Subject: New powered hand for our upper-limb range

Hello,

We make arm prostheses and sell them through limb-fitting clinics. We need a myoelectric right hand, size medium, with five powered digits, a wrist that bends, and a quick-disconnect plug. Our wearers cook, shop and work with it all day. We expect to sell about 400 a year. This is our premium model, so function comes before price.

It must make a fist, a key grip and a fingertip pinch of 11 N, and close fully within a second. It must keep its grip when switched off. With the arm hanging, it has to carry 90 kg across the knuckles, or 32 kg on one finger close to the knuckle. A fingertip knocked inwards should give way.

Complete with wrist and plug, it may weigh 700 g and measure 250 mm to the middle fingertip, and 90 mm across the knuckles. The wrist must bend at least 25° each way and lock there. The wearer must be able to turn it by hand, at least 130° each way, in steps of 20° or less. It comes off the arm without tools, but never by accident while being turned.

It plugs into the usual forearm socket: 35 mm bore, a groove for twenty 3.5 mm balls on a 32 mm circle, four keys at the rim, and a four-pole coaxial connector. The forearm supplies 7.4 V at no more than 5 A, and two electrode signals. A glove covers the hand and keeps dirt and water out.

Clinics must be able to change a damaged finger with one screwdriver.

We work with plastics moulders, electronics assemblers, foundries, sheet-metal and spring makers, and heat treaters and platers. Our own shop mills, turns, grinds and prints.

Regards,
Product manager, upper limb

**Design reasoning**

**What hangs on the hand**

90 kg is 883 N, or 221 N for each finger. If the wrist is locked at 30° when the load comes on, half of it acts square to the hand. The knuckles lie about 99 mm from the wrist hinge, so the lock holds 883 × 0.5 × 0.099 = 44 N·m. One finger with 32 kg on a strap 14 mm from its knuckle axis feels 314 × 0.014 = 4.4 N·m, trying to open it. These two cases size the metal. The pinch and the one-second close size the drive.

**Motors in the fingers**

Five 10 mm gearmotors side by side in the palm would cover 50 × 42 mm, where the board, frame and thumb have to go. Every finger would also need a drive coupling through its mount. I put each motor in its own first phalanx, so that a finger is a complete module.

The tubes taper from 13.8 to 12.6 mm in width, and the knuckles stand 18, 20 and 22 mm apart. A 13 mm motor with the same walls would leave about 1 mm between the tubes of little and ring finger. The little finger's middle joint is only 36.5 mm from its knuckle, so it takes a motor 34.2 mm long where the others have 41.8 mm.

**A knuckle that holds without current**

A spur or bevel train runs backwards under load and would need a brake. I use a worm. A sector of beryllium copper stands still in the knuckle block; the motor turns the worm through two equal mitre gears, and the worm walks round the sector and takes the finger along. The lead angle is atan(0.7/6.3) = 6.3°, so the drive locks while friction between worm and sector stays above about 0.10.

The strap load puts 4.4 N·m / 8.75 mm = 502 N on the sector's teeth. Straight-cut teeth would meet the worm at points, so the rim is throated and the teeth touch along lines. If one tooth took everything at its tip, its root would see about 420 MPa. That is close to the yield of hard-drawn bronze, too small a margin for a hanging load. To stay 4 mm wide, the sector is of age-hardened beryllium copper, which yields near 1,000 MPa but is dear and must be milled wet.

**Torque, speed and five amperes**

The motor has a 4.5 V winding, run from 7.4 V in strokes of under a second. It then turns at 21,000 rpm, close to its no-load speed, and drives through 45:1 and 25:1. That is 18.7 rpm, or 112°/s. I count on 111°/s, so 90° takes 0.81 s. At 3.3 mN·m per ampere and 22% efficiency, a 1.5 A pulse gives 0.0033 × 1.5 × 1125 × 0.22 = 1.22 N·m. The continuous rating is 0.39 N·m.

An 11 N pinch needs about 1.2 N·m at the index knuckle, because the tip's lever about the middle joint counts again through the coupling. So the motor pinches in a short pulse and the worm holds afterwards. There is almost nothing to spare.

Four motors at 1.5 A and the little finger's at 0.5 A would draw 6.5 A. In a full grip the board therefore pulses thumb and index (3.0 A) by turns with the other three (3.5 A). It also starts them in these two groups, the three 0.05 s after the two.

**A cord for the middle joint**

A rigid link would pass a knock on the tip straight into the gears. A cord only pulls. It winds on a lobe of the fixed sector, 10.9 mm in 90°, and bends the middle joint by 98°. Pushed inwards, the tip folds and the cord goes slack; a spring on the back straightens it. At 11 N the cord carries about 11 × 40 / 6.4 = 69 N, and the braid is rated at 900 N. The thumb's outer joint is pinned straight.

**The thumb's second movement**

The thumb must lie beside the index finger for a key grip and face the fingers for a pinch. A sixth motor would add 17.5 g, a gear train and more load on the supply, so the wearer swings the thumb by hand through 95°. Two disc springs press a steel plate on a phenolic seat with 357 N, which holds about 1 N·m.

**Frame**

The load runs from the finger seats through a knuckle bar, a chassis with a deep spine, and a wrist plate. With the wrist locked at 30°, the spine near its foot carries 441 N × 71 mm = 31 N·m on a section 7 × 13.5 mm: about 147 MPa. Damp glass-filled nylon would break at that. 7075 aluminium yields near 500 MPa. At 400 hands a year a die-casting tool is not worth its price, and casting alloys are much weaker, so the frame is milled.

**A wrist that bends, turns and lets go**

A steel tongue swings between two pivot screws. A sprung slide drops into notches at 0° and 30° each way, and the wearer frees it with a tab. The bending load puts about 44 N·m / 10 mm = 4.4 kN on the slide's tooth, so tongue, slide and clevis are tempered steel. A handle in the palm raises it to 5.4 kN. Clevis and slide are therefore milled from blanks tempered to 40 HRC, which yield near 1,100 MPa where the usual temper yields 750, and are baked after nickel plating so that they don't turn brittle.

The plug turns in 15° clicks on eight sprung balls. The twenty locking balls rest on a cam ring. At 150° a dog pin meets a catch, which it can pass only while the lock slide is down. The last 9° of the half turn move the cam ring's flutes under the balls, and the plug comes free.

**What is moulded**

2,000 digits a year pay for small moulds, so phalanges, links, tips and knuckle housings are glass-filled nylon. The covers are PC-ABS with about 1.4 mm of wall. Both need draft, and walls that follow the mould's opening. Motors, balls, dowels, standard screws and connectors are bought.

**Wires**

Two wires from each motor cross the knuckle on its axis, so they bend but are not pulled. Each finger ends in two flat contacts that meet sprung ones in its seat. The wrist cable is clamped in the plug, slides in a grommet and has a loop in the palm for the wrist's movement.

**Assembly and service**

Digits, plug and frame are built separately. The frame is screwed and dowelled before the thumb's friction is set. Then the wrist is joined, the fingers go in and the covers close. A finger leaves with one M3 screw, after it has been closed to clear its hood. The thumb's lead has a plug under the palm cover, so that cover must come off first.

**Check against the brief**

- Fist, key grip and pinch positions: met, with 90° at the fingers, 80° at the thumb and 95° of swing.
- Closing within 1 s: to be tested; 0.81 s at full speed and 0.05 s of waiting make 0.86 s, without the start itself or the glove's drag, and at the full 7.4 V.
- Pinch of 11 N: to be tested; about 1.2 N·m needed, 1.22 available. The glove's resistance comes on top and has to be measured; if it takes more than is left, the fingers need a stronger motor.
- Grip held when off: to be tested, as it rests on friction in a greased worm.
- 90 kg: not met yet, as the lock's tooth is too weak. The plug's balls also share the pull unevenly, which is to be tested. My sums put the load at the knuckles, where it brings the clevis to an estimated 500 MPa with the wrist bent. A handle 20 mm to the palm side of the hand's axis gives the lock 883 × (0.5 × 0.088 + 0.87 × 0.020) = 54 N·m, and opens the middle finger with 221 N × 23.5 mm = 5.2 N·m, more than the strap does. A single sector tooth that took all of that would see 420 × 5.2 / 4.4 = 496 MPa, at which bronze would yield and beryllium copper does not. The clevis reaches 500 × 54 / 44 = 614 MPa, too near a yield of 750 but well under its 1,100. The spine near its foot then carries 883 × (0.5 × 0.061 + 0.87 × 0.024) = 45 N·m, or about 213 MPa, less than half the yield of 7075. The lock tooth is a bar 2 mm thick and 4.2 mm high across a window of 8.2 mm. If its ends only rest there, 5.4 kN bends it at 5,400 × 8.2 / 8 / (4.2 × 2² / 6) = about 2,000 MPa. Its thickness has to be worked out together with the tongue, as wider notches thin the lands between them.
- 32 kg on a finger: to be tested, for the sector's teeth.
- Knock on a fingertip: to be tested. Only inward knocks on the four fingers are relieved; the thumb's tip is fixed, and a blow that opens a knuckle reaches the gears. The buyer must say whether the thumb has to give way too; it would then need a sprung joint in place of its lock pin.
- Mass: met, about 0.6 kg.
- Length and width: met, about 220 mm and 80 mm.
- Wrist bend: met, locked at 30° each way.
- Wrist turn: met, 165° and 150° in 15° steps.
- Removal without tools, and not by accident: not met yet. The catch lets go when the tab is held down, and may also do so while the wrist is between two notches. There the tongue holds the slide 2.8 mm down, and from 2.9 mm the slide frees the dog pin, whose tail has 0.1 mm of play each way. The slide must free the dog pin only at a travel clearly beyond what the tongue can push it to; how far has to be worked out, and it takes room in the clevis.
- Socket fit: met for bore and groove. The 3.5 mm balls suit the groove. The cage and the 1.6 mm long shoulder of the toothed ring behind it are both 34.8 mm across, which leaves 35 − 34.8 = 0.2 mm in the bore. The wall outside the ring's keyways is then only 0.5 mm thick, but a shoulder of 35.2 mm, with 0.7 mm there, would not enter. The ring has four round-bottomed notches, 2.6 mm wide at the rim and 0.7 mm deep, for the keys, and the coaxial socket has four poles; the fit of both has to be checked on the buyer's forearm socket.
- Dirt and water: left to the glove, as the hand has no seals.
- Use all day: not shown. Worm, sector and cord need an endurance test, for which the buyer must name the number of grips a day.
- Supply of 5 A: to be tested. The motors take 3.5 A at the peak of a full grip. Starting all at once they would take 6.5 A, so three of them wait 0.05 s; by then thumb and index must draw no more than 5 − 3.5 − 0.15 = 1.35 A together, as controller and radio take up to 0.15 A.
- Two electrode signals: wired to the controller through the wrist cable. Whether they stay clean beside the motors' pulses is to be tested.
- Finger change with one screwdriver: met. If a dead motor leaves the finger open, the back cover comes off first, with the same driver.
- 400 a year at a premium price: not costed.

**A hand that could let go**

Two changes to the wrist's lock are not yet in the model that follows: a tooth that bears 5.4 kN, and a slide that frees the dog pin only when the wearer holds the tab down. Both hold up the hand's release: without the first it could drop a load, and without the second the hand itself could come off.

design.py (build123d, millimetres) builds the pieces and their assembly, and ends with product, the parts list, where each made piece names the folder of its shop programs. Its other words: bodies: what moves as one, the first standing still; joins: how the copies of a body hold; joints: a tree, each at 0 in the pose drawn; stops: copies that meet at the end of a range; couples: gears, screws, belts and cables; followers: pushed along until they touch; springs: their two ends; cables: drawn only; order: each copy with the way it comes from, and how far; show: about six seconds of the product at work; stands: false if it is held, hung or bolted down; mounted: what a wall, door or bench holds; part_of: the larger machine; yearly: how many are made in a year; spec: the ratings, loads, sizes and flows of such a product; drives: what moves each axis; tools: tool points with their payload. Part 1 of 4:

FILE: design.py
"""Myoelectric right hand, size medium, with five powered digits, a flexion wrist and a quick-disconnect plug."""
import functools
import math
from bisect import bisect
from itertools import accumulate

from build123d import *


# The hand: x runs from the fingers to the wrist on the forearm's axis, y toward the thumb, z out of the palm.
LIFT = 28.2
KNUCKLES = {"little": (-84.5, -30, 0), "ring": (-90, -12, -1.5), "middle": (-95, 8, -3.5), "index": (-92.8, 30, -1.5)}
OPEN = 21  # a phalanx against its block, fully open
FINGER_RANGE, THUMB_RANGE, SWING_RANGE, WRIST_RANGE = 90, 80, 95, 30
COUPLING = 1.09  # middle joint to knuckle: the sector's lobe draws in 10.9 mm of cord in 90 degrees, and that bends the joint 98; on the way it keeps within 3 degrees of this ratio
FIT = 0.05  # play between machined faces
RUNNING = 0.03  # play of a pin in a reamed bore
TIGHT = 0.02  # interference of a press fit
SOFT_TIGHT = 0.03  # the same in plastics
KNURL, KNURL_L = 0.04, 1  # how far a knurled pin's crests stand out, and how long they are
LEAD_IN = 0.3
DOWEL_ROOM = 0.3  # under a dowel in a blind hole
DRAFT = math.tan(math.radians(1))
PITCHES = {2: 0.4, 2.5: 0.45, 3: 0.5, 4: 0.7, 5: 0.8}
CLEAR = {2: 2.2, 2.5: 2.7, 3: 3.3, 4: 4.3}
SUNK_D, COUNTERBORE = 6.8, 6  # for the heads of M3 screws

# A digit: X runs toward the tip and Z to the palm side, from the knuckle axis. Its side screws enter from -Y.
MODULE, SECTOR_TEETH, WORM_D, BACKLASH = 0.7, 25, 6.3, 0.12
THICKER = 0.2  # what the sector's teeth gain and the worm's thread gives up
THROAT_R, THROAT_RISE = 4, 0.2  # the sector's rim wraps the worm, and stands so much higher at its faces than in its middle
GAP_ROOT_W, GAP_WALL_R = 0.44, 1  # the floor of a tooth gap, and the curve from there to its flanks
WORM_GAPS, TAIL_GAPS = range(-2, 8), range(-7, -4)  # counted from the worm of an open digit
TAIL_GAP, TAIL_GAP_R = (7, 5.7), 0.55  # the idle teeth on the sector's tail are milled straight, as vees with a round root: the apex's radius, half the mouth's angle
SECTOR_R = MODULE * SECTOR_TEETH / 2
LEAD = math.pi * MODULE
LEAD_ANGLE = math.degrees(math.atan(MODULE / WORM_D))
WORM_X, WORM_L = -(SECTOR_R + WORM_D / 2), 7
SECTOR_W, SECTOR_LEDGE, LUG_R, SPINDLE_D, SPINDLE_L = 4, 1.9, 3.8, 3, 10
LOBE, LOBE_R = (4.7, -3.5), 1.2  # the cord winds on it, on an arm of 5.6 to 7.5 mm
EYE_X, EYE_D, EYE_WEB = 1.5, 1.2, 1.8  # a closed eye, with a recess on each side that leads the cord onto the lobe
CORD_EYE = (EYE_X, LOBE[1] - LOBE_R - EYE_D / 2)
MITRE_MODULE, MITRE_TEETH, MITRE_FACE, MITRE_BACK, MITRE_FRONT = 0.5, 15, 1.7, 5.8, 2.9  # from the cone's apex
SHAFT_D, SHAFT_FLAT, WORM_SEAT, WORM_FLAT, JOURNAL_D = 2, 0.7, 2.5, 1, 3
MOTOR_D, MOTOR_X, MOTOR_Z, MOTOR_LONG, MOTOR_SHORT = 10, -5, -14.7, 41.8, 34.2
MOTOR_BORE, PINION_BORE = MOTOR_D + FIT, 8.6
TAG_Y, TAG_L, TAG_ROOM = 3, 1.6, 2.4  # the motor's solder tags, and their pocket behind its bore
BUSHES = {"upper": (JOURNAL_D, 4, 4.4), "lower": (SHAFT_D, 4, 1.9)}  # bore, outside, length
BUSH_FLANGE_D, BUSH_FLANGE = 5, 0.4

BLOCK_W, BLOCK_TOP, BLOCK_LOW, BLOCK_L, BLOCK_R = 15, 9.2, -2.5, 20.2, 4.5
HORN_X, HORN_Z, HORN_ROOT, HORN_R = 2.5, 4.6, -6.3, 4.05
WEB_W, WEB_REAR = 6.2, -2.6  # under the horns, for the spindle
BLOCK_ROOM_W, BLOCK_ROOF, BLOCK_WALL, BLOCK_SLOT_END = 12.4, 2.5, 1.6, -6.9
SECTOR_SCREW, SECTOR_SCREW_FIT = (-4.6, 4.3), 2.05
SECTOR_HOLES = [(SECTOR_SCREW, SECTOR_SCREW_FIT), (CORD_EYE, EYE_D)]
TONGUE_W, TONGUE_TOP, TONGUE_L, TONGUE_R = 9, 5.5, 7.3, 1.6
DIGIT_SCREW_X, DIGIT_SCREW_SINK, MOUNT_L = -24.3, 1.4, 9
THUMB_CHEEK_L, THUMB_CHEEK_Y, THUMB_CHEEK_Z, THUMB_SCREW_Z = 1.5, 6.5, (-2, 6.5), 5.8  # two cheeks on the thumb's block stand astride its carrier
CONTACT_Z, CONTACT_PITCH, CONTACT_L, CONTACT_SINK, CONTACT_TAIL = -1.6, 2, 2.8, 0.7, 10  # in a finger's seat

CARRIER_W, LUG_W, SLOT_W, SLOT_END, WEB_ROOM = 10.8, 9.4, 4.4, -9, (-5.2, -3.9)
LIMB_Z, LIMB_TOP, LIMB_END, CARRIER_REAR = WORM_L / 2 + FIT + BUSH_FLANGE, -8.4, 5.9, -16.4
WORM_ROOM_W, WORM_ROOM_END = 8.4, -7.5
RING_R, RING_REAR, SPIGOT_R, SPIGOT_END, SPIGOT_EDGE = 6, -6, 5.9, 10.3, -12.2
RIM_X, RIM_T, RIM_R, RIM_EDGE = 3.9, 0.8, 7.3, -5.4
WIRE_NOTCH_Z, WIRE_NOTCH = -10.3, 2.2
BARB_X, BARB_Z, BARB_Y = (-10.5, -4.5), (-5.8, -5), 6.8
FLANGE_SCREW, FLANGE_SCREW_Y, FLANGE_SCREW_TILT = (8.8, -4.9), 3.8, 30
HOUSING_W, HOUSING_WALL, HOUSING_R, HOUSING_CENTRE, SKIRT_Z, EAR_R = 14.8, 1.1, 15.3, (-3, -6.9), -3, 3.7

PHALANX = {"little": 36.5, "ring": 43.3, "middle": 46, "index": 46, "thumb": 45}  # to the middle joint
JOINT_Z, JOINT_D, JOINT_HEAD_D, JOINT_HEAD = -13.5, 3, 4.6, 0.5
COLLAR_X, COLLAR_END, COLLAR_W, COLLAR_BACK, COLLAR_TOP = 4.7, 10.5, 14.7, -22.1, -3.2
TUBE_ROOT, TUBE_END = (13.8, -21.7, -6.2), (12.6, -20.8, -7.3)  # width, back, palm side
BORE_SHORT = 5.9  # the motor's bore ends so far before the joint
TUBE_MARK, TUBE_MARK_SHORT = (3, 2, 0.3), 19  # a sunk flat on the tube's back: length, width, depth; and how far before the joint
CORD_ROOF, CORD_ROOF_R, CORD_WAY_W = (-5, -7.3, -8.4), 12, (3.8, 3.4, 2.6)  # the cord's way: at the collar's face, at its end, and at the bore's end
NOSE_W, NOSE_R, NOSE_LOW_R, NOSE_SLOT = 11.8, 5.3, 3.5, 2.9
ROLLER, ROLLER_D, ROLLER_WAIST, ROLLER_W, ROLLER_LUGS_W, ROLLER_LUG_R = (-7, 6), 2.9, 2.5, 4.4, 8.6, 1.8  # from the joint
PIN_D, CORD_PIN_D, ANCHOR_D, NOSE_ANCHOR, NOSE_LOCK = 1.5, 2, 1, (3.8, -1.7), (3.6, -1.5)
THUMB_STEP = 2.2  # degrees by which the step on the thumb's nose is raised, to carry the link's second pin
CORD_D, WIRE_D = 0.9, 0.6

# The middle link and what it carries: from the middle joint, X along the fingertip.
LINK_BEND, FORK_W, FORK_R, FORK_END, FORK_TOP, THUMB_FORK_TOP = 14, 14.6, 4.7, 10.2, 4.3, 5.4
CORD_PIN = (4.6, 0.9)  # it meets the step on the phalanx's nose, and stops the joint straight; the cord passes clear of it
LINK_ANCHOR, TIP_SCREWS = (23.4, -2.9), [(13.6, 0.5), (18.5, 0.5)]
TANG_W, TANG_BACK, TANG_TOP, TANG_R, TANG_STEP, TANG_END = 5.2, -4.2, 3.15, 1.2, 20.7, 25.2
GROOVE_W, GROOVE_Z = 2, 1.8  # the cord's way along the tang
FERRULE_W, FERRULE_H, FERRULE_L, FERRULE_Z = 3.8, 1.9, 3, GROOVE_Z + CORD_D / 2  # it bears on the tang's step, its bore in line with the groove
POCKET_PLAY, POCKET_WALL, SPRING_FLOOR = (0.3, 0.1), 1.4, (-5.1, -4.4)  # the fingertip's pocket: at its mouth and its end; behind the cord's knot; under the spring
BELL_R, BELL_TURN = 4, 30  # the pocket's mouth is rounded for the cord, which bends 21 degrees there at most
TIP_LENGTH = {"little": 28, "ring": 32.7, "middle": 32.7, "index": 32.7, "thumb": 28}
TIP_ROOT, TIP_WAIST, TIP_END = (13.3, -6.6, 5.6), (10.7, -5.8, 4.6), (10.5, -6.1, 4.1)  # width, back, palm side
TIP_LIP = 6.2  # a finger's tip stands over its fork on the palm side
PAD_PEG_D, PAD_PEG_L, PAD_RIM = 4, 4, 0.6
PAD_ROWS = [(0, 10.4, -6, 4.1), (2.4, 10.1, -5.6, 4.4), (4.2, 9.7, -3.9, 4.9), (6, 9.4, -2.6, 5.5), (9, 9.2, -1.3, 6.8), (13.5, 8.9, 0.9, 8.9)]  # x, width, back, palm side
PAD_FACE = [(4.6, 5.1), (12.3, 0.7)]
THUMB_PAD_ROWS = [(0, 10.4, -6, 4.1), (4.5, 10.2, -5.7, 5.3), (8, 9.5, -5, 4.8), (12.5, 8.1, -4, 2.7)]
THUMB_PAD_FACE = [(5.1, 5.2), (10.9, -3.4)]
GUARD_ROWS = [(-8, 14.6, 9.9), (-1, 14, 8.3), (FORK_END, 12.6, 6.25), (FORK_END + 6, 10, 4.4)]  # the thumb tip's tail: x, width, palm side
SPRING_D, SPRING_WIRE = 2.6, 0.35  # 0.37 N/mm; with 1 N wound in, 1.8 N straight and 4.1 N closed, which is 1290 MPa in its hooks

# The thumb's swing: X along its axis toward the wrist, Y toward the thumb, from the face of the seat.
SWING_AT, SWING_LEAN, SWING_POSE = (-10.3, 17.5, 8.6), 9, -4
THUMB_KNUCKLE, THUMB_TILT = (-30, 16), 12
CRANK_T, CRANK_BACK, CRANK_HEAD, CRANK_TOP, CRANK_FOOT = 9, -8.3, -44.7, -47.8, -7.3
SWING_PIN_D, STOP_PIN_D, STOP_PIN_R, STOP_SLOT = 4, 3, 5.9, 2.3
DISC_D, DISC_BORE, DISC_T, DISC_H = 8, 3.2, 0.5, 0.55  # each of two disc springs as fitted; free, it is 0.7 high
BRAKE_D, BRAKE_T, BRAKE_EARS, BRAKE_RECESS = 19, 1.5, 2.8, (14.5, 0.3)  # the friction plate, and the seat's recess inside its track
SEAT_R, SEAT_SPIGOT_D, SEAT_SPIGOT_L, SEAT_DOWEL_R = 11, 9, 4.7, 7.5
SUPPORT_FACE, SUPPORT_DISC, SUPPORT_END, SUPPORT_R, SUPPORT_LEG_W = -49.1, -52.4, -55, 9, 9.6
SHROUD_ROWS = [(-47.8, 9.3, -10.4, 2.9), (-28, 9.7, -10.8, 2.9), (-15, 10.7, -11.2, 2.5), (-6, 11.5, -11.4, 2.1), (-0.4, 11.3, -11.2, 2)]  # X, half width, back, fullness
SHROUD_WALL, SHROUD_SCREW_X, SHROUD_WIRE, SHROUD_RIBS = 1.3, -20, (-27, -5.9), (-45, -4)
SHROUD_CREASE, SHROUD_OVAL, SHROUD_FACET = (2, 0.3), (-30.2, 4.3, 3.5, 2.8), (35, 9.15)  # Y and step; X, Z and half axes; angle and distance
SHROUD_SIDE = [(-0.5, 8, 1), (-12, 17.5, 8), (-26.3, 18, 4), (-28.6, 8, 6), (-30.5, -3, 4.5), (-41.5, -4, 5), (-43.5, 4, 2), (-47.7, 4)]
SHROUD_ENDS = [(x + way * DRAFT * (y + 13), -13) for (x, y, *_), way in ((SHROUD_SIDE[-1], 1), (SHROUD_SIDE[0], -1))]

# Frame
SHELL_END, SEAM_Z, SHELL_WALL = -2.5, -2, 1.4
PLATE_FACE, PLATE_TOP, PLATE_R, PLATE_Z = -2.3, -11, 18.3, 0.7
PLATFORM_TOP, PLATFORM_R, PLATFORM_EDGE = -7.2, 12.9, 5.6
FRAME_TOP, FRAME_LOW, BRIDGE_TOP = -10.5, -13.5, 0
FOOT_END, FOOT_TOP, HEEL_TOP, SPINE_Y, SPINE_TOP = -19, -5, 5.8, (-5, 2), 3
FOOT_SCREWS, FOOT_SCREW_SINK, FOOT_THREAD = [(-9, -9), (9, -9), (-1.5, 2.6)], 3.2, 5.3  # y, z
FOOT_DOWELS, FOOT_DOWEL_D, FOOT_DOWEL_L = [(3.7, -8.5), (-1.5, -3.2)], 2.5, 12  # y, z
BAR_SCREWS, BAR_THREAD = [(-64, -17), (-70, 14.5)], 5.8
TIE, TIE_HEAD_D, TIE_SINK, TIE_THREAD = (-1.7, -2.9), 7.5, 4.2, 8.4  # y, z of the M4 screw that draws the bar against the spine's end
SUPPORT_SCREW, SUPPORT_THREAD, BUTTRESS_TOP, DRIVER_WAY = (-60.3, 15.8), 6, -3.6, 4
DOWEL_D, DOWEL_L, BAR_DOWEL, SUPPORT_DOWEL = 2, 6, (-64.5, -8), (-60.3, 20.3)
BOARD_SCREWS = [(-17, 0), (-54.5, -17), (-54.5, 8)]
BOARD_OUTLINE, BOARD_T = [(-14, -12), (-50, -23), (-57.2, -23), (-57.2, 23), (-50, 23), (-14, 12)], 1
BOARD_RELIEF, BOARD_LAND = 0.4, 4.4  # the chassis stands back from the board's tracks and vias, and carries it on a land at each screw
SOCKETS = {"little": (-48.4, -15.2), "ring": (-48.4, -8.6), "middle": (-42.8, -8.6), "index": (-42.8, -15.2), "thumb": (-37.2, -8.6), "switch": (-37.2, -15.2)}
SOCKET_H, SUPPLY_SOCKET_H = 6.1, 15.6  # with their plugs
SUPPLY_SOCKET, SUPPLY_BODY, SUPPLY_LATCH = (-26.5, -7.4), (10.94, 3.48), (5.2, 4.6)  # Molex Nano-Fit 105309: the middle of its row of pins, its body, and its latch's width and reach
WIRE_WAY_D, BAR_BEVEL, TONGUE_ROOM, CONTACT_ROOM = 1.2, (4.5, 7.5), TONGUE_L + 0.3, CONTACT_SINK + CONTACT_L - FIT
BACK_SCREWS, WRIST_SCREW_X = [(-60, -24.6), (-68, 22)], -6.7
PALM_SCREW, POST_D, POST_TOP = (-31.4, 2.4), 5.6, 9.4
BACK_ROWS = [(-112, -39.4, 39.4, -27, 4), (-90, -39.7, 39.4, -27.6, 4), (-78, -40.2, 39.6, -26.6, 3.8), (-66, -39.8, 39.5, -24.8, 3.4),
             (-56, -37.8, 37, -23.8, 3.1), (-37, -30.8, 31, -22.3, 2.7), (-20, -24.8, 25.5, -20.5, 2.4), (-10, -22.4, 22.8, -19.5, 2.2),
             (0, -22, 22, -19.4, 2.1)]  # x, from y, to y, depth, fullness
HOOD_R, HOOD_W, HOOD_RIM, HOOD_BLEND, THUMB_SIDE_Z = 24.6, 18.4, 3.7, 1.8, -6.6
CROTCH_X = [-92.5, -97, -97]
PALM_ROWS = [(-74, -39, 39, 4.8, 5), (-56, -37.6, 37.6, 6.9, 4.2), (-45, -33.8, 33.8, 9.2, 3.3), (-35, -29.9, 29.9, 12.4, 2.7),
             (-25, -26.3, 26.3, 16.5, 2.3), (-17, -23.9, 23.9, 19.9, 2.2), (-10, -22.4, 22.4, 21.2, 2.2), (0, -22, 22, 21.2, 2.1)]
SWITCH_AT, SWITCH_TILT, SWITCH_RECESS, SWITCH_TRAVEL = (-14, -13.5, 15.2), 32, (7.4, 13), 2.6

# Wrist
CAP_D, CAP_FLATS, CAP_Z, CAP_END, CAP_SCREWS = 38, 34, 1.2, 2.2, [(y, z) for y in (-12, 12) for z in (-4.4, 2.6)]
CAP_CHAMFER, WRIST_STOP = 1.6, WRIST_RANGE + 1.2  # the cap meets the clevis past the lock's outer notches, and its rim clears the slide
CAP_NOTCH = (-6.3, -14.5, 3.2, 1.2)  # to pry the back shell off: y, z, width, depth
CABLE_D, CABLE_AT, CABLE_WINDOW = 2.6, (-1.2, 9.5), (12, 6, 2.1)  # the window passes the cable's plug
CLAMP_Z, CLAMP_D, CLAMP_NECK = 9, 5, 3.2  # the cable's strain relief in the guide plate
WRIST_X, WRIST_D = 8.3, 36
TONGUE_T, TONGUE_ROOT, TONGUE_HUB_R, TONGUE_RIM_R = 8, -1.3, 5.8, 12.5
FLANGE_Y, FLANGE_TOP, FLANGE_LOW = 15.8, 6.3, -12.5  # the tongue's flange, let into the cap
CLEVIS_TOP, CLEVIS_END, CLEVIS_RIM_R, EAR_Y, CLEVIS_EAR_R = 11.2, 15.7, 2, 9, 4.5
CLEVIS_SCREWS = [(y, z) for y in (-10.5, 10.5) for z in (-8, 8)]
CLEVIS_DOWELS, CLEVIS_DOWEL_X, CLEVIS_DOWEL_L = [(-12.6, 0), (12.6, 0)], 13.3, 8
SLIDE_X, SLIDE_W, SLIDE_TAIL, SLIDE_TRAVEL, TOOTH_T, TOOTH_Z, TOOTH_BACK = 12.9, 14.8, -13, 3.2, 2, -8.8, -11.8
TAB_W, TAB_END, TAB_TOP, TAB_T, TAB_R = 18, 24, 23.8, 1.9, 18
LOCK_PIN, LOCK_PIN_D, LOCK_SLOT_Y, LOCK_SLOT_W, LOCK_SLOT_END, LOCK_SLOT_DEPTH = (5.85, 3.45), 1.5, 6.2, 2.6, -7, 2.5
GUIDE_END, GUIDE_FLAT = 18.8, 13.5
PLUG_FLANGE, PLUG_END, STEM_D, NUT_X, NUT_THREAD, NUT_PITCH = 27.6, 40.6, 22, 36.8, 20, 0.75
COAX_D, COAX_X, COAX_SCREW_X, COAX_SCREW_TURN = 16, 22.8, 24.3, 18
INDEX_D, INDEX_END, INDEX_TEETH, INDEX_DEPTH, INDEX_FLANK = 37.5, 32.8, 24, 0.9, 30
DETENT_R, DETENT_D, DETENT_TURNS = 15.7, 2.5, (0, 15, 165, 180, 240, 270, 300, 345)
CAGE_D, BALL_D, BALL_X, BALL_R, BALLS = 34.8, 3.5, 35, 16, 20  # mates with the myoelectric quick-disconnect socket
CAGE_KEYS, CAGE_KEY_L, CAGE_KEY_R, CAGE_KEY_PLAY = BALLS // 2, 1.1, 16.3, 0.12  # every other web of the cage runs on into the index ring, and keeps the balls on the cam ring's lands
# The cam ring holds the balls out in the socket's groove. In the last degrees of the hand's half turn the dog pin takes it along, and its flutes let them sink
CAM_D, CAM_PLAY, FLUTE_D, FLUTE_DEPTH, RELEASE = 28.4, 0.12, 4, 0.5, 180 / BALLS
TURN_RANGE, TURN_CAUGHT = (-165, 180), 150
DOG_R, DOG_TURN, DOG_D, DOG_END, DOG_CONE, DOG_LIFT = 13.1, 60, 2, 29, 0.45, 0.6
DOG_TAIL_D, DOG_COLLAR_D, DOG_COLLAR_X, DOG_PLAY, DOG_NOTCH = 1.6, 3, (23.6, 24.6), 0.2, (2.2, 1)  # the notch in the slide: width, depth
DOG_SPRING_D, DOG_SPRING_WIRE = 2.6, 0.3
CATCH_D, CATCH_L, CATCH_R, CATCH_TURN = 2.5, 6, 12.6, DOG_TURN + TURN_CAUGHT + 180 / INDEX_TEETH  # it is the cam ring's stop too
CAM_PIN_X, CAM_PIN_R, CAM_PIN_TURN = 31, 11.3, 17  # the index ring's pin for the cam ring's spring
CAM_SPRING_D, CAM_SPRING_WIRE, CAM_SPRING_R, CAM_SPRING_Z, CAM_WINDOW = 2, 0.3, 12.1, (-5.05, 2.35), (4.4, 2.4)
PIVOT_THREAD, PIVOT_L, PIVOT_SLOT = 5, 4.8, 1
PIVOT_D, PIVOT_PIN_L = 4, EAR_Y - PIVOT_L  # the wrist's two screws meet in the tongue and lock each other
SWING_PIVOT_D, SWING_PIVOT_L = 3, 4.3


class Via(tuple):
    """In an outline: a point that an arc passes on its way from the point before to the next."""


def polar(r, angle, centre=(0, 0)):
    return centre[0] + r * math.cos(math.radians(angle)), centre[1] + r * math.sin(math.radians(angle))


def turned(point, angle):
    return polar(math.hypot(*point), math.degrees(math.atan2(point[1], point[0])) + angle)


def outline(points, place):
    """A closed sketch. A third number rounds a corner; place turns two coordinates into three."""
    spots, stops = [Vector(*place(*p[:2])) for p in points], []
    for k, (p, here) in enumerate(zip(points, spots)):
        if len(p) == 3:
            a, b = (spots[k - 1] - here).normalized(), (spots[(k + 1) % len(spots)] - here).normalized()
            half = math.radians(a.get_angle(b)) / 2
            run, rise = p[2] / math.tan(half), p[2] / math.sin(half) - p[2]
            stops += [(here + a * run, False), (here + (a + b).normalized() * rise, True), (here + b * run, False)]
        else:
            stops.append((here, isinstance(p, Via)))
    edges = []
    for k, (here, via) in enumerate(stops):
        (before, _), (after, arc_next) = stops[k - 1], stops[(k + 1) % len(stops)]
        if via:
            edges.append(Edge.make_three_point_arc(before, here, after))
        elif not arc_next and (after - here).length > 1e-5:
            edges.append(Edge.make_line(here, after))
    return Face(Wire(edges))


def rect(a0, a1, b0, b1, r=0):
    return [(a, b, r) if r else (a, b) for a, b in ((a0, b0), (a1, b0), (a1, b1), (a0, b1))]


def slot(a, b, width):
    way, r = math.degrees(math.atan2(b[1] - a[1], b[0] - a[0])), width / 2
    return [polar(r, way + 90, a), Via(polar(r, way + 180, a)), polar(r, way - 90, a), polar(r, way - 90, b), Via(polar(r, way, b)), polar(r, way + 90, b)]


def along_x(points, x0, x1, mode=Mode.ADD):
    """Extrudes an outline of (y, z)."""
    return extrude(outline(points, lambda y, z: (x0, y, z)), x1 - x0, dir=(1, 0, 0), mode=mode)


def along_y(points, y0, y1, mode=Mode.ADD):
    """Extrudes an outline of (x, z)."""
    return extrude(outline(points, lambda x, z: (x, y0, z)), y1 - y0, dir=(0, 1, 0), mode=mode)


def along_z(points, z0, z1, mode=Mode.ADD):
    """Extrudes an outline of (x, y)."""
    return extrude(outline(points, lambda x, y: (x, y, z0)), z1 - z0, dir=(0, 0, 1), mode=mode)


def blended(outlines, r, z0, z1):
    """Extrudes the union of outlines of (x, y), with the cutter's radius in its inside corners."""
    first, *rest = [outline(points, lambda x, y: (x, y, z0)) for points in outlines]
    face = (first + [f if f.normal_at() == first.normal_at() else -f for f in rest]).face()
    inside = lambda v: sum(face.is_inside((*polar(0.1, 30 * k + 7, (v.X, v.Y)), z0)) for k in range(12)) > 7
    return extrude(face.fillet_2d(r, [v for v in face.vertices() if inside(v)]), z1 - z0, dir=(0, 0, 1))


def spun(points, at=(0, 0, 0), way=(0, 0, 1), mode=Mode.ADD):
    """Revolves an outline of (radius, distance along the axis)."""
    plane = Plane(at, z_dir=way)
    return revolve(outline(points, lambda r, h: plane.from_local_coords((r, 0, h))), Axis(at, way), mode=mode)


def peg(at, way, d, length, mode=Mode.ADD, end_d=None):
    return spun([(0, 0), (d / 2, 0), ((end_d or d) / 2, length), (0, length)], at, way, mode)


def bore(at, way, d, depth, end_d=None):
    peg(at, way, d, depth, Mode.SUBTRACT, end_d)


def seat(at, way, d, depth, through=False):
    """A fitting bore with a lead-in at its mouth, or at both."""
    r = d / 2
    end = [(r, depth - LEAD_IN), (r + LEAD_IN, depth)] if through else [(r, depth)]
    spun([(0, 0), (r + LEAD_IN, 0), (r, LEAD_IN), *end, (0, depth)], at, way, Mode.SUBTRACT)


def tapped(at, way, d, depth):
    """A blind thread, with the tap drill's hole and point under it."""
    core, below = (d - PITCHES[d]) / 2, depth + 2 * PITCHES[d]
    spun([(0, 0), (d / 2, 0), (d / 2, depth), (core, depth), (core, below), (0, below + 0.36 * core)], at, way, Mode.SUBTRACT)


def dowel_hole(at, way, d, depth):
    """A blind reamed hole for a dowel that goes in so deep."""
    bore(at, way, d, depth + DOWEL_ROOM)


def countersink(at, way, d, over=0):
    spun([(0, -over), (d / 2, -over), *([(d / 2, 0)] if over else []), (0, d / 2)], at, way, Mode.SUBTRACT)


def between(rows, x):
    """The row at x, on curves that pass through the given rows and never overshoot them."""
    rates = [[(v - u) / (b[0] - a[0]) for u, v in zip(a, b)] for a, b in zip(rows, rows[1:])]
    slopes = [rates[0], *([2 * p * q / (p + q) if p * q > 0 else 0 for p, q in zip(a, b)] for a, b in zip(rates, rates[1:])), rates[-1]]
    k = min(max(bisect([r[0] for r in rows], x) - 1, 0), len(rows) - 2)
    h = rows[k + 1][0] - rows[k][0]
    t = (x - rows[k][0]) / h
    return [(1 + 2 * t) * (1 - t) ** 2 * a + t * (1 - t) ** 2 * h * p + t * t * (3 - 2 * t) * b + t * t * (t - 1) * h * q
            for a, b, p, q in zip(rows[k], rows[k + 1], slopes[k], slopes[k + 1])]


def evenly(rows, count):
    return [between(rows, rows[0][0] + (rows[-1][0] - rows[0][0]) * k / (count - 1)) for k in range(count)]


def arch(x, y0, y1, base, crown, n):
    """Half a section across X, from y1 over the crown to y0, with draft. n: 2 an ellipse, 3 full, 6 nearly square."""
    y, half, high = (y0 + y1) / 2, (y1 - y0) / 2, crown - base
    lean, turns = 1.5 * DRAFT * abs(high), [k * math.pi / 400 for k in range(401)]
    rise = [0, *(math.sin(t) ** (2 / n) for t in turns[1:-1]), 0]
    fine = [Vector(x, y + (half - lean * r) * math.copysign(abs(math.cos(t)) ** (2 / n), math.cos(t)), base + high * r) for t, r in zip(turns, rise)]
    run = [0, *accumulate((b - a).length for a, b in zip(fine, fine[1:]))]
    spots = [(bisect(run, s := run[-1] * k / 12) - 1, s) for k in range(1, 12)]
    points = [fine[0], *(fine[i] + (fine[i + 1] - fine[i]) * ((s - run[i]) / (run[i + 1] - run[i])) for i, s in spots), fine[-1]]
    ways = [Vector(0, -lean, way * high).normalized() * (run[-1] / 12) for way in (1, -1)]
    return Edge.make_spline(points, ways, parameters=list(range(13)), scale=False)


def oval(x, width, back, palm, mid, n_back=2.3, n_palm=2.3):
    """A digit's section, widest at mid, for a mould that opens along Z."""
    return Face(Wire([arch(x, -width / 2, width / 2, mid, back, n_back), arch(x, -width / 2, width / 2, mid, palm, n_palm)]))


def side_oval(x, width, back, palm, n=2.3):
    """A digit's section for a mould that opens along Y."""
    return oval(x, palm - back, -width / 2, width / 2, 0, n, n).rotate(Axis.X, 90).translate((0, 0, (back + palm) / 2))


def closed(edge):
    return Face(Wire([edge, Edge.make_line(edge @ 1, edge @ 0)]))


def drafted(points, z0, z1, grow, mode=Mode.ADD):
    """A prism over a rectangle (x0, x1, y0, y1) whose sides stand out by grow at z1."""
    x0, x1, y0, y1 = points
    return loft([outline(rect(x0 - g, x1 + g, y0 - g, y1 + g), lambda x, y: (x, y, z)) for g, z in ((0, z0), (grow, z1))], ruled=True, mode=mode)


X, Y, Z = Vector(1, 0, 0), Vector(0, 1, 0), Vector(0, 0, 1)
CUT, KEEP = Mode.SUBTRACT, Mode.INTERSECT


# ---------------------------------------------------------------- digit

def block_section(y, z, low):
    return [(y - BLOCK_W / 2, low), (y + BLOCK_W / 2, low), (y + BLOCK_W / 2, z + BLOCK_TOP, BLOCK_R), (y - BLOCK_W / 2, z + BLOCK_TOP, BLOCK_R)]


def block_body():
    """What the fingers' blocks and the thumb's have in common: horns, webs for the spindle, the room for the worm, the sector's slot and screw."""
    heel = -math.sqrt(HORN_R ** 2 - BLOCK_LOW ** 2)
    along_x(block_section(0, 0, BLOCK_LOW), -BLOCK_L, HORN_X)
    along_y([(-BLOCK_L, BLOCK_LOW), (heel, BLOCK_LOW), Via(polar(HORN_R, 135)), (0, HORN_R), (HORN_X, HORN_R), (HORN_X, HORN_Z),
             (HORN_ROOT, BLOCK_TOP), (-BLOCK_L, BLOCK_TOP)], -BLOCK_W, BLOCK_W, KEEP)
    along_z(rect(BLOCK_WALL - BLOCK_L, 5, -BLOCK_ROOM_W / 2, BLOCK_ROOM_W / 2, 2.1), BLOCK_LOW, BLOCK_ROOF, CUT)
    along_y([(WEB_REAR, BLOCK_LOW), (math.sqrt(LUG_R ** 2 - BLOCK_LOW ** 2), BLOCK_LOW), Via((LUG_R, 0)), polar(LUG_R, 35), (HORN_X, HORN_R), (-HORN_R, HORN_R),
             (-HORN_R, BLOCK_ROOF), (WEB_REAR, BLOCK_ROOF)], -WEB_W / 2, WEB_W / 2)
    along_z(rect(BLOCK_SLOT_END, 5, -(SECTOR_W + FIT) / 2, (SECTOR_W + FIT) / 2), BLOCK_LOW, BLOCK_TOP, CUT)
    seat((0, -WEB_W / 2, 0), Y, SPINDLE_D, WEB_W, through=True)
    for side in (1, -1):  # the horns pass between the housing's ears
        along_z([(-1.9, side * BLOCK_W / 2), (HORN_X, side * BLOCK_W / 2), (HORN_X, side * 6.1), (-1, side * 6.1, 1.6)], 0, BLOCK_TOP, CUT)
    x, z = SECTOR_SCREW
    bore((x, -BLOCK_W / 2, z), Y, SECTOR_SCREW_FIT, BLOCK_W / 2)
    countersink((x, -BLOCK_W / 2, z), Y, 3.8)
    bore((x, 0, z), Y, 2, BLOCK_W / 2)


def make_knuckle_block():
    with BuildPart() as part:
        block_body()
        along_x(rect(-TONGUE_W / 2, TONGUE_W / 2, 0, TONGUE_TOP, TONGUE_R), -BLOCK_L - TONGUE_L, -BLOCK_L)
        chamfer(part.edges().group_by(Axis.X)[0], 0.3)
        bore((DIGIT_SCREW_X, 0, 0), Z, 3, TONGUE_TOP)
        along_x(rect(-CONTACT_PITCH - FIT, CONTACT_PITCH + FIT, BLOCK_LOW, CONTACT_Z + CONTACT_PITCH / 2), -BLOCK_L, BLOCK_WALL - BLOCK_L + 0.1, CUT)
    return part.part


def make_thumb_block():
    with BuildPart() as part:
        block_body()
        for side in (1, -1):
            along_x(rect(side * (CRANK_T + FIT) / 2, side * THUMB_CHEEK_Y, *THUMB_CHEEK_Z), -BLOCK_L - THUMB_CHEEK_L, -BLOCK_L)
        chamfer(part.edges().group_by(Axis.X)[0], LEAD_IN)
        tapped((-BLOCK_L, 0, THUMB_SCREW_Z), X, 3, 7)
    return part.part


def half_tooth(pitch_r, module, backlash, r):
    """Half the angle that an involute tooth of 20 degrees covers at radius r."""
    involute = lambda angle: math.tan(angle) - angle
    base = pitch_r * math.cos(math.radians(20))
    return math.degrees((math.pi * module / 2 - backlash) / 2 / pitch_r + involute(math.radians(20)) - involute(math.acos(min(base / r, 1))))


SECTOR_TIP, SECTOR_ROOT = SECTOR_R + MODULE, SECTOR_R - 1.25 * MODULE
SECTOR_RIM = SECTOR_TIP + THROAT_RISE


def gap_turn(k):
    """The angle of the sector's tooth gap k, from -X toward -Z."""
    return OPEN + (k + 0.5) * 360 / SECTOR_TEETH


def sector_blank():
    ledge, flat, end = (math.sqrt(r ** 2 - side ** 2) for r, side in ((SECTOR_RIM, SECTOR_LEDGE), (SECTOR_TIP, BLOCK_SLOT_END), (SECTOR_RIM, LOBE[0] + LOBE_R)))
    flank = math.degrees(math.atan2(LOBE[1], LOBE[0]) + math.acos((LUG_R - LOBE_R) / math.hypot(*LOBE)))  # it touches both lobe and hub
    on_lobe, on_eye = lambda angle, r=LOBE_R: polar(r, angle, LOBE), lambda angle: polar(EYE_D / 2, angle, CORD_EYE)
    with BuildPart() as part:
        along_y([on_lobe(0), Via(on_lobe(flank / 2)), on_lobe(flank), polar(LUG_R, flank), Via(polar(LUG_R, 45)), polar(LUG_R, 68), (1.4, 4.3), polar(SECTOR_TIP, 112),
                 Via(polar(SECTOR_TIP, 125)), (BLOCK_SLOT_END, flat), (BLOCK_SLOT_END, SECTOR_LEDGE, 0.55), (-ledge, SECTOR_LEDGE), Via(polar(SECTOR_RIM, 240)),
                 (LOBE[0] + LOBE_R, -end)], -SECTOR_W / 2, SECTOR_W / 2)
        for k in TAIL_GAPS:
            (apex, mouth), angle = TAIL_GAP, 180 + gap_turn(k)
            along_y([polar(SECTOR_TIP + 0.1, angle - mouth), (*polar(apex, angle), TAIL_GAP_R), polar(SECTOR_TIP + 0.1, angle + mouth)], -SECTOR_W, SECTOR_W, CUT)
        for y0, y1 in ((-SECTOR_W, -EYE_WEB / 2), (EYE_WEB / 2, SECTOR_W)):
            along_y([on_eye(-90), Via(on_eye(180)), on_eye(90), on_lobe(-90), Via(on_lobe(-45)), on_lobe(0), on_lobe(0, 3), (SECTOR_TIP, on_eye(-90)[1])], y0, y1, CUT)
        seat((0, -SECTOR_W / 2, 0), Y, SPINDLE_D - TIGHT, SECTOR_W, through=True)
        for (x, z), d in SECTOR_HOLES:
            bore((x, -SECTOR_W, z), Y, d, 2 * SECTOR_W)
    return part.part


def gap_section(y):
    """A tooth gap that opens toward -X, so far from the sector's middle: what the worm's thread sweeps out as it rolls on the pitch circle."""
    rise, taper = LEAD / (2 * math.pi), math.tan(math.radians(20))
    crest, floor = (math.sqrt(r ** 2 - y ** 2) for r in (WORM_TIP, -WORM_X - SECTOR_ROOT))

    def on_flank(depth, way):
        """Where the thread touches, at that depth from the worm's axis: its normal there passes through the pitch point."""
        r = math.hypot(depth, y)
        thread = way * (LEAD - worm_groove(r) + BACKLASH) / 2 + rise * math.atan2(y, depth)
        touch = (depth - WORM_D / 2) * r / (way * taper * depth + rise * y / r)
        return turned((WORM_X + depth, touch), math.degrees((touch - thread) / SECTOR_R))

    def side(way):
        flank = [on_flank(crest + (WORM_ROOT - crest) * k / 6, way) for k in range(7)]
        root = (WORM_X + floor, rise * math.atan2(y, floor) + way * GAP_ROOT_W / 2)
        wall = ((root[0] + flank[0][0]) / 2, (root[1] + flank[0][1]) / 2 + way * math.dist(root, flank[0]) ** 2 / (8 * GAP_WALL_R))
        return [(Via if k % 2 else tuple)(p) for k, p in enumerate([root, wall, *flank])]

    return outline(side(1) + side(-1)[::-1], lambda x, z: (x, y, z))


def make_worm_sector():  # a throated wheel, whose teeth touch the worm along lines across their whole width; it is run in against its worm under load
    over = SECTOR_W / 2 + 0.1
    on_throat = lambda angle: polar(THROAT_R, angle, (-SECTOR_TIP - THROAT_R, 0))
    throat = outline([on_throat(-45), Via(on_throat(0)), on_throat(45)], lambda x, y: (x, y, 0))
    with BuildPart() as part:
        add(sector_blank())
        revolve(throat.rotate(Axis.Y, -gap_turn(WORM_GAPS[0] - 1)), Axis((0, 0, 0), -Y), 360 * (len(WORM_GAPS) + 1) / SECTOR_TEETH, mode=CUT)
        gap = loft([gap_section(over * k / 3) for k in range(-3, 4)], mode=Mode.PRIVATE)
        for k in WORM_GAPS:
            add(gap.rotate(Axis.Y, -gap_turn(k)), mode=CUT)
    return part.part


WORM_TIP, WORM_ROOT, WORM_CHAMFER = WORM_D / 2 + MODULE, WORM_D / 2 - 1.25 * MODULE, 0.6


def worm_groove(r):
    """The width of the worm's groove at radius r."""
    return LEAD / 2 + THICKER + 2 * (r - WORM_D / 2) * math.tan(math.radians(20))

def flatted_bore(d, flat, z0, z1):
    """For a shaft of that diameter and flat: the flat drives, and retaining compound fills the play."""
    r, flat = d / 2 + RUNNING, flat + RUNNING
    along_z([(flat, math.sqrt(r * r - flat * flat)), Via((-r, 0)), (flat, -math.sqrt(r * r - flat * flat))], z0, z1, CUT)


def make_worm():  # hardened and polished; worm, mitre gears and bushes run in molybdenum grease
    over, end = WORM_TIP + 0.1, WORM_L / 2
    groove = outline([(r, way * worm_groove(r) / 2) for r, way in ((WORM_ROOT, -1), (over, -1), (over, 1), (WORM_ROOT, 1))], lambda x, z: (x, 0, z))
    turn = Solid.sweep(groove, Edge.make_helix(LEAD, LEAD, WORM_D / 2), is_frenet=True)
    with BuildPart() as part:
        spun([(0, -end), (WORM_TIP - WORM_CHAMFER, -end), (WORM_TIP, WORM_CHAMFER - end), (WORM_TIP, end - WORM_CHAMFER), (WORM_TIP - WORM_CHAMFER, end), (0, end)])
        flatted_bore(WORM_SEAT, WORM_FLAT, -end, end)
        for k in range(-3, 3):
            add(turn.translate((0, 0, k * LEAD)), mode=CUT)
    return part.part


MITRE_SEAT, SHAFT_TOP = MOTOR_Z + MITRE_BACK, MOTOR_Z + MITRE_FRONT + 0.1


def make_worm_shaft():
    stub, journal, worm, foot, end = SHAFT_D / 2, (JOURNAL_D - RUNNING) / 2, WORM_SEAT / 2, (SHAFT_D - RUNNING) / 2, LIMB_END - 0.2
    with BuildPart() as part:
        spun([(0, SHAFT_TOP), (stub - 0.2, SHAFT_TOP), (stub, SHAFT_TOP + 0.2), (stub, MITRE_SEAT), (journal, MITRE_SEAT), (journal, -WORM_L / 2), (worm, -WORM_L / 2),
              (worm, WORM_L / 2 - LEAD_IN), (foot, WORM_L / 2), (foot, end - 0.2), (foot - 0.2, end), (0, end)])
        along_z(rect(SHAFT_FLAT, 2, -2, 2), SHAFT_TOP, MITRE_SEAT, CUT)
        along_z(rect(WORM_FLAT, 2, -2, 2), -WORM_L / 2, WORM_L / 2, CUT)
    return part.part


def make_worm_bush(which):
    """The two seats are alike and in line: a ram through the empty one presses the upper bush home, and one through that bush the lower."""
    inside, outside, length = BUSHES[which]
    r = (outside + TIGHT) / 2
    with BuildPart() as part:
        spun([(inside / 2, -BUSH_FLANGE), (BUSH_FLANGE_D / 2, -BUSH_FLANGE), (BUSH_FLANGE_D / 2, 0), (r, 0), (r, length - LEAD_IN), (r - LEAD_IN, length), (inside / 2, length)])
    return part.part


MITRE_CONE = MITRE_MODULE * MITRE_TEETH / math.sqrt(2)


def on_cone(distance, height):
    """Radius and depth of a point so far from the mitre's apex along the pitch cone, and so high over it."""
    return (distance + height) / math.sqrt(2), (distance - height) / math.sqrt(2)


def make_mitre_gear():
    tip, root, toe = MITRE_MODULE, -1.25 * MITRE_MODULE, MITRE_CONE - MITRE_FACE

    def gap(depth):
        def point(height, way):
            r, z = on_cone(MITRE_CONE, height)
            return polar(r * depth / z, way * (180 / MITRE_TEETH - math.sqrt(2) * half_tooth(MITRE_CONE, MITRE_MODULE, 0.07, MITRE_CONE + height)))
        side = lambda way: [(Via if k == 2 else tuple)(point(height, way)) for k, height in enumerate((root, -0.3, 0.1, tip + 0.1))]
        return outline(side(1) + side(-1)[::-1], lambda x, y: (x, y, depth))

    heel, inner = on_cone(MITRE_CONE, root - 0.4), on_cone(toe, toe - MITRE_FRONT * math.sqrt(2))
    with BuildPart() as part:
        spun([(0, MITRE_FRONT), inner, on_cone(toe, tip * toe / MITRE_CONE), on_cone(MITRE_CONE, tip), heel, (heel[0] - 0.05, MITRE_BACK), (0, MITRE_BACK)])
        space = loft([gap(1.5), gap(5)], ruled=True, mode=Mode.PRIVATE)
        add([space.rotate(Axis.Z, (k + 0.5) * 360 / MITRE_TEETH) for k in range(MITRE_TEETH)], mode=CUT)
        flatted_bore(SHAFT_D, SHAFT_FLAT, 0, MITRE_BACK)
    return part.part


FLANGE_SCREW_WAY = Vector(-math.cos(math.radians(FLANGE_SCREW_TILT)), 0, -math.sin(math.radians(FLANGE_SCREW_TILT)))
FLANGE_SCREW_SEATS = [Vector(FLANGE_SCREW[0], y, FLANGE_SCREW[1]) for y in (-FLANGE_SCREW_Y, FLANGE_SCREW_Y)]
FLANGE_GRIP = (FLANGE_SCREW[0] - COLLAR_X) / -FLANGE_SCREW_WAY.X


def make_gear_carrier():
    half, rim_end = CARRIER_W / 2, RIM_X + RIM_T
    with BuildPart() as part:
        along_y([polar(LUG_R, -36), Via(polar(LUG_R, 45)), polar(LUG_R, 125), (-7, 3.1, 1.6), (SLOT_END, LIMB_END), (CARRIER_REAR, LIMB_END), (CARRIER_REAR, LIMB_TOP),
                 (RING_REAR, LIMB_TOP), (RING_REAR, MOTOR_Z), (rim_end, MOTOR_Z), (rim_end, RIM_EDGE), (4, RIM_EDGE), Via((2.8, -3.85))], -half, half)
        along_z([(CARRIER_REAR, -half, half - 0.1), (rim_end, -half), (rim_end, half), (CARRIER_REAR, half, half - 0.1)], MOTOR_Z, LIMB_END, KEEP)
        peg((RING_REAR, 0, MOTOR_Z), X, 2 * RING_R, rim_end - RING_REAR)
        along_x([(RIM_R, MOTOR_Z), (RIM_R, RIM_EDGE), (-RIM_R, RIM_EDGE), (-RIM_R, MOTOR_Z), Via((0, MOTOR_Z - RIM_R))], RIM_X, rim_end)
        edge = math.sqrt(SPIGOT_R ** 2 - (SPIGOT_EDGE - MOTOR_Z) ** 2)
        along_x([(edge, SPIGOT_EDGE), (-edge, SPIGOT_EDGE), Via((0, MOTOR_Z - SPIGOT_R))], rim_end, SPIGOT_END)
        for side in (1, -1):
            along_x(slot((side * (half + WIRE_NOTCH / 2), WIRE_NOTCH_Z), (side * 9, WIRE_NOTCH_Z), WIRE_NOTCH), RIM_X, rim_end, CUT)
            along_x([(side * half, -LUG_R - 0.2), (side * LUG_W / 2, -LUG_R - 0.2), (side * LUG_W / 2, LIMB_END), (side * half, LIMB_END)], -LUG_R, rim_end, CUT)
            along_x([(side * half, BARB_Z[0] - 0.9), (side * BARB_Y, BARB_Z[0] + 0.5), (side * BARB_Y, BARB_Z[1]), (side * half, BARB_Z[1])], *BARB_X)
        along_z(rect(SLOT_END, SPIGOT_END, -SLOT_W / 2, SLOT_W / 2), MOTOR_Z, LIMB_END, CUT)
        along_z(rect(WEB_ROOM[0], SPIGOT_END, -WEB_W / 2 - FIT, WEB_W / 2 + FIT, 1.6), WEB_ROOM[1], LIMB_END, CUT)
        along_x(rect(-WORM_ROOM_W / 2, WORM_ROOM_W / 2, -LIMB_Z, LIMB_Z, 1.6), CARRIER_REAR, WORM_ROOM_END, CUT)
        seat((SPIGOT_END, 0, MOTOR_Z), -X, MOTOR_BORE, SPIGOT_END - MOTOR_X)
        bore((RING_REAR, 0, MOTOR_Z), X, PINION_BORE, MOTOR_X - RING_REAR)
        bore((WORM_X, 0, 0), -Z, BUSHES["upper"][1], -LIMB_TOP)
        bore((WORM_X, 0, 0), Z, BUSHES["lower"][1], LIMB_END)
        seat((0, -LUG_W / 2, 0), Y, SPINDLE_D + RUNNING, LUG_W, through=True)
        for head in FLANGE_SCREW_SEATS:
            tapped(head + FLANGE_SCREW_WAY * (FLANGE_GRIP - 1), FLANGE_SCREW_WAY, 2, 4.9)
    return part.part


def housing_profile(less, low):
    (x, z), r = HOUSING_CENTRE, HOUSING_R - less
    return [(RIM_X + 2, z - r), (x, z - r), Via(polar(r, 224.5, (x, z))), polar(r, 181, (x, z)), (x - r - (low - z) * DRAFT, low), (RIM_X + 2, low)]


def domed(less, r):
    """The housing's rounded body, so much smaller all round."""
    half, back, low = HOUSING_W / 2, HOUSING_CENTRE[1] - HOUSING_R, EAR_R + 1
    with BuildPart() as part:
        along_y(housing_profile(less, low), -half, half)
        if less:
            along_x([(side * (half - less + 0.55 * DRAFT * (z - SKIRT_Z)), z) for side, z in ((1, back), (1, low), (-1, low), (-1, back))], -20, RIM_X + 2, KEEP)
        fillet([e for e in part.edges() if abs(e.center().Y) > 1 and e.center().X < RIM_X + 1 and e.center().Z < low - 0.1], r)
    return part.part


def housing_room():
    return domed(HOUSING_WALL, HOUSING_W / 2 - HOUSING_WALL - 0.35)


def housing_body():
    half, back = HOUSING_W / 2, HOUSING_CENTRE[1] - HOUSING_R
    with BuildPart() as part:
        add(domed(0, half - 0.15))
        along_y([(-20, back - 1), (RIM_X - FIT, back - 1), (RIM_X - FIT, -0.5), (EAR_R, 0), Via((0, EAR_R)), (-EAR_R, 0), (-EAR_R, SKIRT_Z, 0.5), (-20, SKIRT_Z)], -half, half, KEEP)
        along_y(rect(BARB_X[0] - 0.15, BARB_X[1] + 0.15, BARB_Z[0] - 0.2, BARB_Z[1] + FIT), -half, half, CUT)
    return part.part


def make_knuckle_housing():
    with BuildPart() as part:
        add(housing_body())
        add(housing_room(), mode=CUT)
    return part.part


def bore_section(x, r, cord):
    """The motor's bore, with the ways for two wires and the cord on its palm side."""
    points = [polar(r, 32, (0, MOTOR_Z)), (r - 1, MOTOR_Z + r - 0.3), (cord, MOTOR_Z + r + 0.3), (cord, COLLAR_TOP)]
    return outline([*points, *((-y, z) for y, z in points[::-1]), Via((0, MOTOR_Z - r))], lambda y, z: (x, y, z))


def motor_room(length):
    """The hollow of a phalanx: for motor, tags, spigot, wires and cord."""
    r, end = MOTOR_D / 2 + FIT, length - BORE_SHORT
    socket = lambda x, r: outline([polar(r, 29, (0, MOTOR_Z)), polar(r, 151, (0, MOTOR_Z)), Via((0, MOTOR_Z - r))], lambda y, z: (x, y, z))
    stations = (COLLAR_X, COLLAR_END, end)
    face, bend, last = zip(stations, CORD_ROOF)
    with BuildPart() as part:
        loft([bore_section(x, r + 0.55 * DRAFT * (end - x), width / 2) for x, width in zip(stations, CORD_WAY_W)], ruled=True)
        along_y([face, (*bend, CORD_ROOF_R), last, (end, COLLAR_BACK), (COLLAR_X, COLLAR_BACK)], -8, 8, KEEP)
        along_x(rect(-1.2, 1.2, JOINT_Z + 3.2, -8.45), end - 1, end + 2.5)
        tags = [(-0.2, 3.95, 2.6, 4.2), (1, 3.9, 2.55, 2), (TAG_ROOM, 3.85, 2.5, 1.95)]  # past the bore's end, half width, under and over its axis
        loft([outline(rect(-half, half, MOTOR_Z - under, MOTOR_Z + over), lambda y, z: (end + x, y, z)) for x, half, under, over in tags], ruled=True)
        loft([socket(COLLAR_X, SPIGOT_R + 0.12), socket(SPIGOT_END + 0.1, SPIGOT_R + FIT)], ruled=True)
        loft([outline(rect(-y, y, -12.5, z), lambda y, z: (x, y, z)) for x, y, z in ((COLLAR_X, 6.3, -9.3), (8.5, 4, -9.8))], ruled=True)
    return part.part


def phalanx_body(length, roller):
    joint, shoulder = (length, JOINT_Z), length - 4.9
    rel = lambda x, z, *r: (length + x, JOINT_Z + z, *r)
    collar = lambda x: oval(x, COLLAR_W, COLLAR_BACK, COLLAR_TOP, JOINT_Z, 2.3, 7)
    (roller_x, roller_z), step = rel(*ROLLER), 0 if roller else THUMB_STEP
    with BuildPart() as tube:
        loft([oval(COLLAR_X + 2, *TUBE_ROOT, JOINT_Z, 2.3, 2.4), oval(length + NOSE_R + 1, *TUBE_END, JOINT_Z, 2.3, 2.6)])
        along_y([(0, -24), rel(-3.5, -10), rel(-1, -7.6), polar(NOSE_R, -45, joint), Via(polar(NOSE_R, -20, joint)), polar(NOSE_R, 6 + step, joint), polar(NOSE_LOW_R, 16 + step, joint),
                 Via(polar(NOSE_LOW_R, 90, joint)), polar(NOSE_LOW_R, 155, joint), rel(-4.7, 1.6), (shoulder, 0), (0, 0)], -8, 8, KEEP)
        for side in (1, -1):  # flats for the fork
            cheek = [(side * (NOSE_W / 2 - DRAFT * abs(z)), JOINT_Z + z) for z in (-8, 0, 8)]
            along_x([*cheek, (side * 8, JOINT_Z + 8), (side * 8, JOINT_Z - 8)], length - 6.8, length + 8, CUT)
            along_x([(side * y, JOINT_Z + z) for y, z in ((8, 2), (NOSE_W / 2, 2), (4.4, 5), (4.32, 9), (8, 9))], length - 8, length + 8, CUT)
    with BuildPart() as part:
        extrude(collar(COLLAR_X), 7, dir=(1, 0, 0))
        along_y([(0, -23), (COLLAR_END - 0.5, -23), (COLLAR_END + 0.4, JOINT_Z), (COLLAR_END, -6), (8.2, COLLAR_TOP + 0.1), (0, COLLAR_TOP + 0.1)], -8, 8, KEEP)
        add(tube.part)
        if roller:
            with BuildPart() as lugs:
                along_y([(roller_x - 2.6, JOINT_Z + 3), polar(ROLLER_LUG_R, 166, (roller_x, roller_z)), Via((roller_x, roller_z + ROLLER_LUG_R)),
                         polar(ROLLER_LUG_R, 2, (roller_x, roller_z)), (roller_x + ROLLER_LUG_R + 0.08, JOINT_Z + 0.5), (roller_x - 0.4, JOINT_Z + 0.5), (roller_x - 0.4, JOINT_Z + 3)], -ROLLER_LUGS_W / 2, ROLLER_LUGS_W / 2)
            add(lugs.part)
            drafted((roller_x - 1.9, length, -ROLLER_W / 2 - 0.1, ROLLER_W / 2 + 0.1), roller_z - 2.4, roller_z + 3, 0.09, CUT)
        drafted((8.4, 9.6, -4, 4), MOTOR_Z - 2, -23, 0.1, CUT)
        (long, wide, deep), mark = TUBE_MARK, length - TUBE_MARK_SHORT
        back = between([(COLLAR_X + 2, *TUBE_ROOT), (length + NOSE_R + 1, *TUBE_END)], mark)[2]
        drafted((mark - long / 2, mark + long / 2, -wide / 2, wide / 2), back + deep, back - 1, 0.1, CUT)
        for z in (-8, 8):
            drafted((length - 2.3, length + 8, -NOSE_SLOT / 2, NOSE_SLOT / 2), JOINT_Z, JOINT_Z + z, 0.1, CUT)
        for head in FLANGE_SCREW_SEATS:
            plane = Plane(head, x_dir=(0, 1, 0), z_dir=-FLANGE_SCREW_WAY)
            pocket = [(-2, 0), Via((0, -2)), (2, 0), (2.1, 5), (-2.1, 5)]
            extrude(outline(pocket, lambda a, b: plane.from_local_coords((a, b, 0))), 5, dir=-FLANGE_SCREW_WAY, mode=CUT)
    return part.part


def phalanx_holes(length, roller):
    pins = [((0, 0), JOINT_D + FIT), *([(NOSE_ANCHOR, ANCHOR_D), (ROLLER, PIN_D)] if roller else [(NOSE_LOCK, PIN_D)])]
    return [((length + x, JOINT_Z + z), d) for (x, z), d in pins]


def make_phalanx(length, roller=True):
    with BuildPart() as part:
        add(phalanx_body(length, roller))
        add(motor_room(length), mode=CUT)
        for head in FLANGE_SCREW_SEATS:
            bore(head, FLANGE_SCREW_WAY, CLEAR[2], FLANGE_GRIP + 1)
        for (x, z), d in phalanx_holes(length, roller):
            bore((x, -8, z), Y, d, 16)
    return part.part


LOCK_HOLE = turned(NOSE_LOCK, -LINK_BEND)


def link_holes(locked):
    return [((0, 0), JOINT_D - SOFT_TIGHT), (CORD_PIN, CORD_PIN_D), (LOCK_HOLE, PIN_D) if locked else (LINK_ANCHOR, ANCHOR_D), *((at, 1.6) for at in TIP_SCREWS)]


def fork_gap():
    """What the phalanx's nose and the cord take of the middle link."""
    gap, inner = NOSE_W / 2 + 0.1, ROLLER_LUGS_W / 2 + 0.25
    plan = lambda z, x: outline(rect(-8, x, -gap - DRAFT * (z + 8) / 1.8, gap + DRAFT * (z + 8) / 1.8), lambda a, b: (a, b, z))
    throat = lambda z, g: outline([(5, -gap + 0.1 - g), (7.5, -inner - g), (FORK_END + 1, -inner + 0.3 - g), (FORK_END + 1, inner - 0.3 + g), (7.5, inner + g), (5, gap - 0.1 + g)], lambda a, b: (a, b, z))
    with BuildPart() as part:
        loft([plan(-8, 1.3), plan(-3, 5), plan(-0.5, 5.6), plan(8, 5.75)], ruled=True)
        loft([throat(0.4, 0), throat(8, 0.13)], ruled=True)
    return part.part


def link_body(locked):
    with BuildPart() as part:
        loft([oval(-FORK_R - 1, FORK_W, -12, 12, 0, 6, 6), oval(3.5, FORK_W, -8.2, 8.6, 0, 4.5, 4.5), oval(FORK_END, *TIP_ROOT, 0, 2.4, 3)], ruled=True)
        along_y([polar(FORK_R, 93), Via((-FORK_R, 0)), polar(FORK_R, 245), (4.5, -7), (FORK_END, -7), (FORK_END, THUMB_FORK_TOP if locked else FORK_TOP)], -8, 8, KEEP)
        add(fork_gap(), mode=CUT)
        half, ledge, knot = TANG_W / 2, FERRULE_Z - FERRULE_H / 2 - FIT, TANG_STEP + FERRULE_L - 0.5
        tang = [(half - 0.05, TANG_TOP, TANG_R), (half, 0), (half - 0.06, TANG_BACK + 0.7), (half - 0.7, TANG_BACK)]
        along_x([*tang, *((-y, *rest) for y, *rest in tang[::-1])], FORK_END - 0.2, TANG_END)
        along_y([(TANG_END, -1.4), (TANG_END, 0), (knot + 0.05, 0), (knot, ledge), (TANG_STEP, ledge), (TANG_STEP - 0.03, TANG_TOP), (TANG_END + 1, TANG_TOP), (TANG_END + 1, TANG_BACK),
                 (TANG_END - 0.6, TANG_BACK)], -4, 4, CUT)
        drafted((FORK_END - 1, TANG_END, -GROOVE_W / 2, GROOVE_W / 2), GROOVE_Z, TANG_TOP + 0.2, 0.02, CUT)
        for end, roof in ((12, -1.2), (TANG_END + 1, -1.35)):  # for the return spring
            drafted((0, end, FIT - NOSE_SLOT / 2, NOSE_SLOT / 2 - FIT), roof, roof - 7, 0.1, CUT)
    return part.part


def make_middle_link(locked=False):
    with BuildPart() as part:
        add(link_body(locked))
        for (x, z), d in link_holes(locked):
            bore((x, -8, z), Y, d, 16)
        bore((0, JOINT_HEAD - FORK_W / 2, 0), -Y, JOINT_HEAD_D + 0.1, 1)
    return part.part
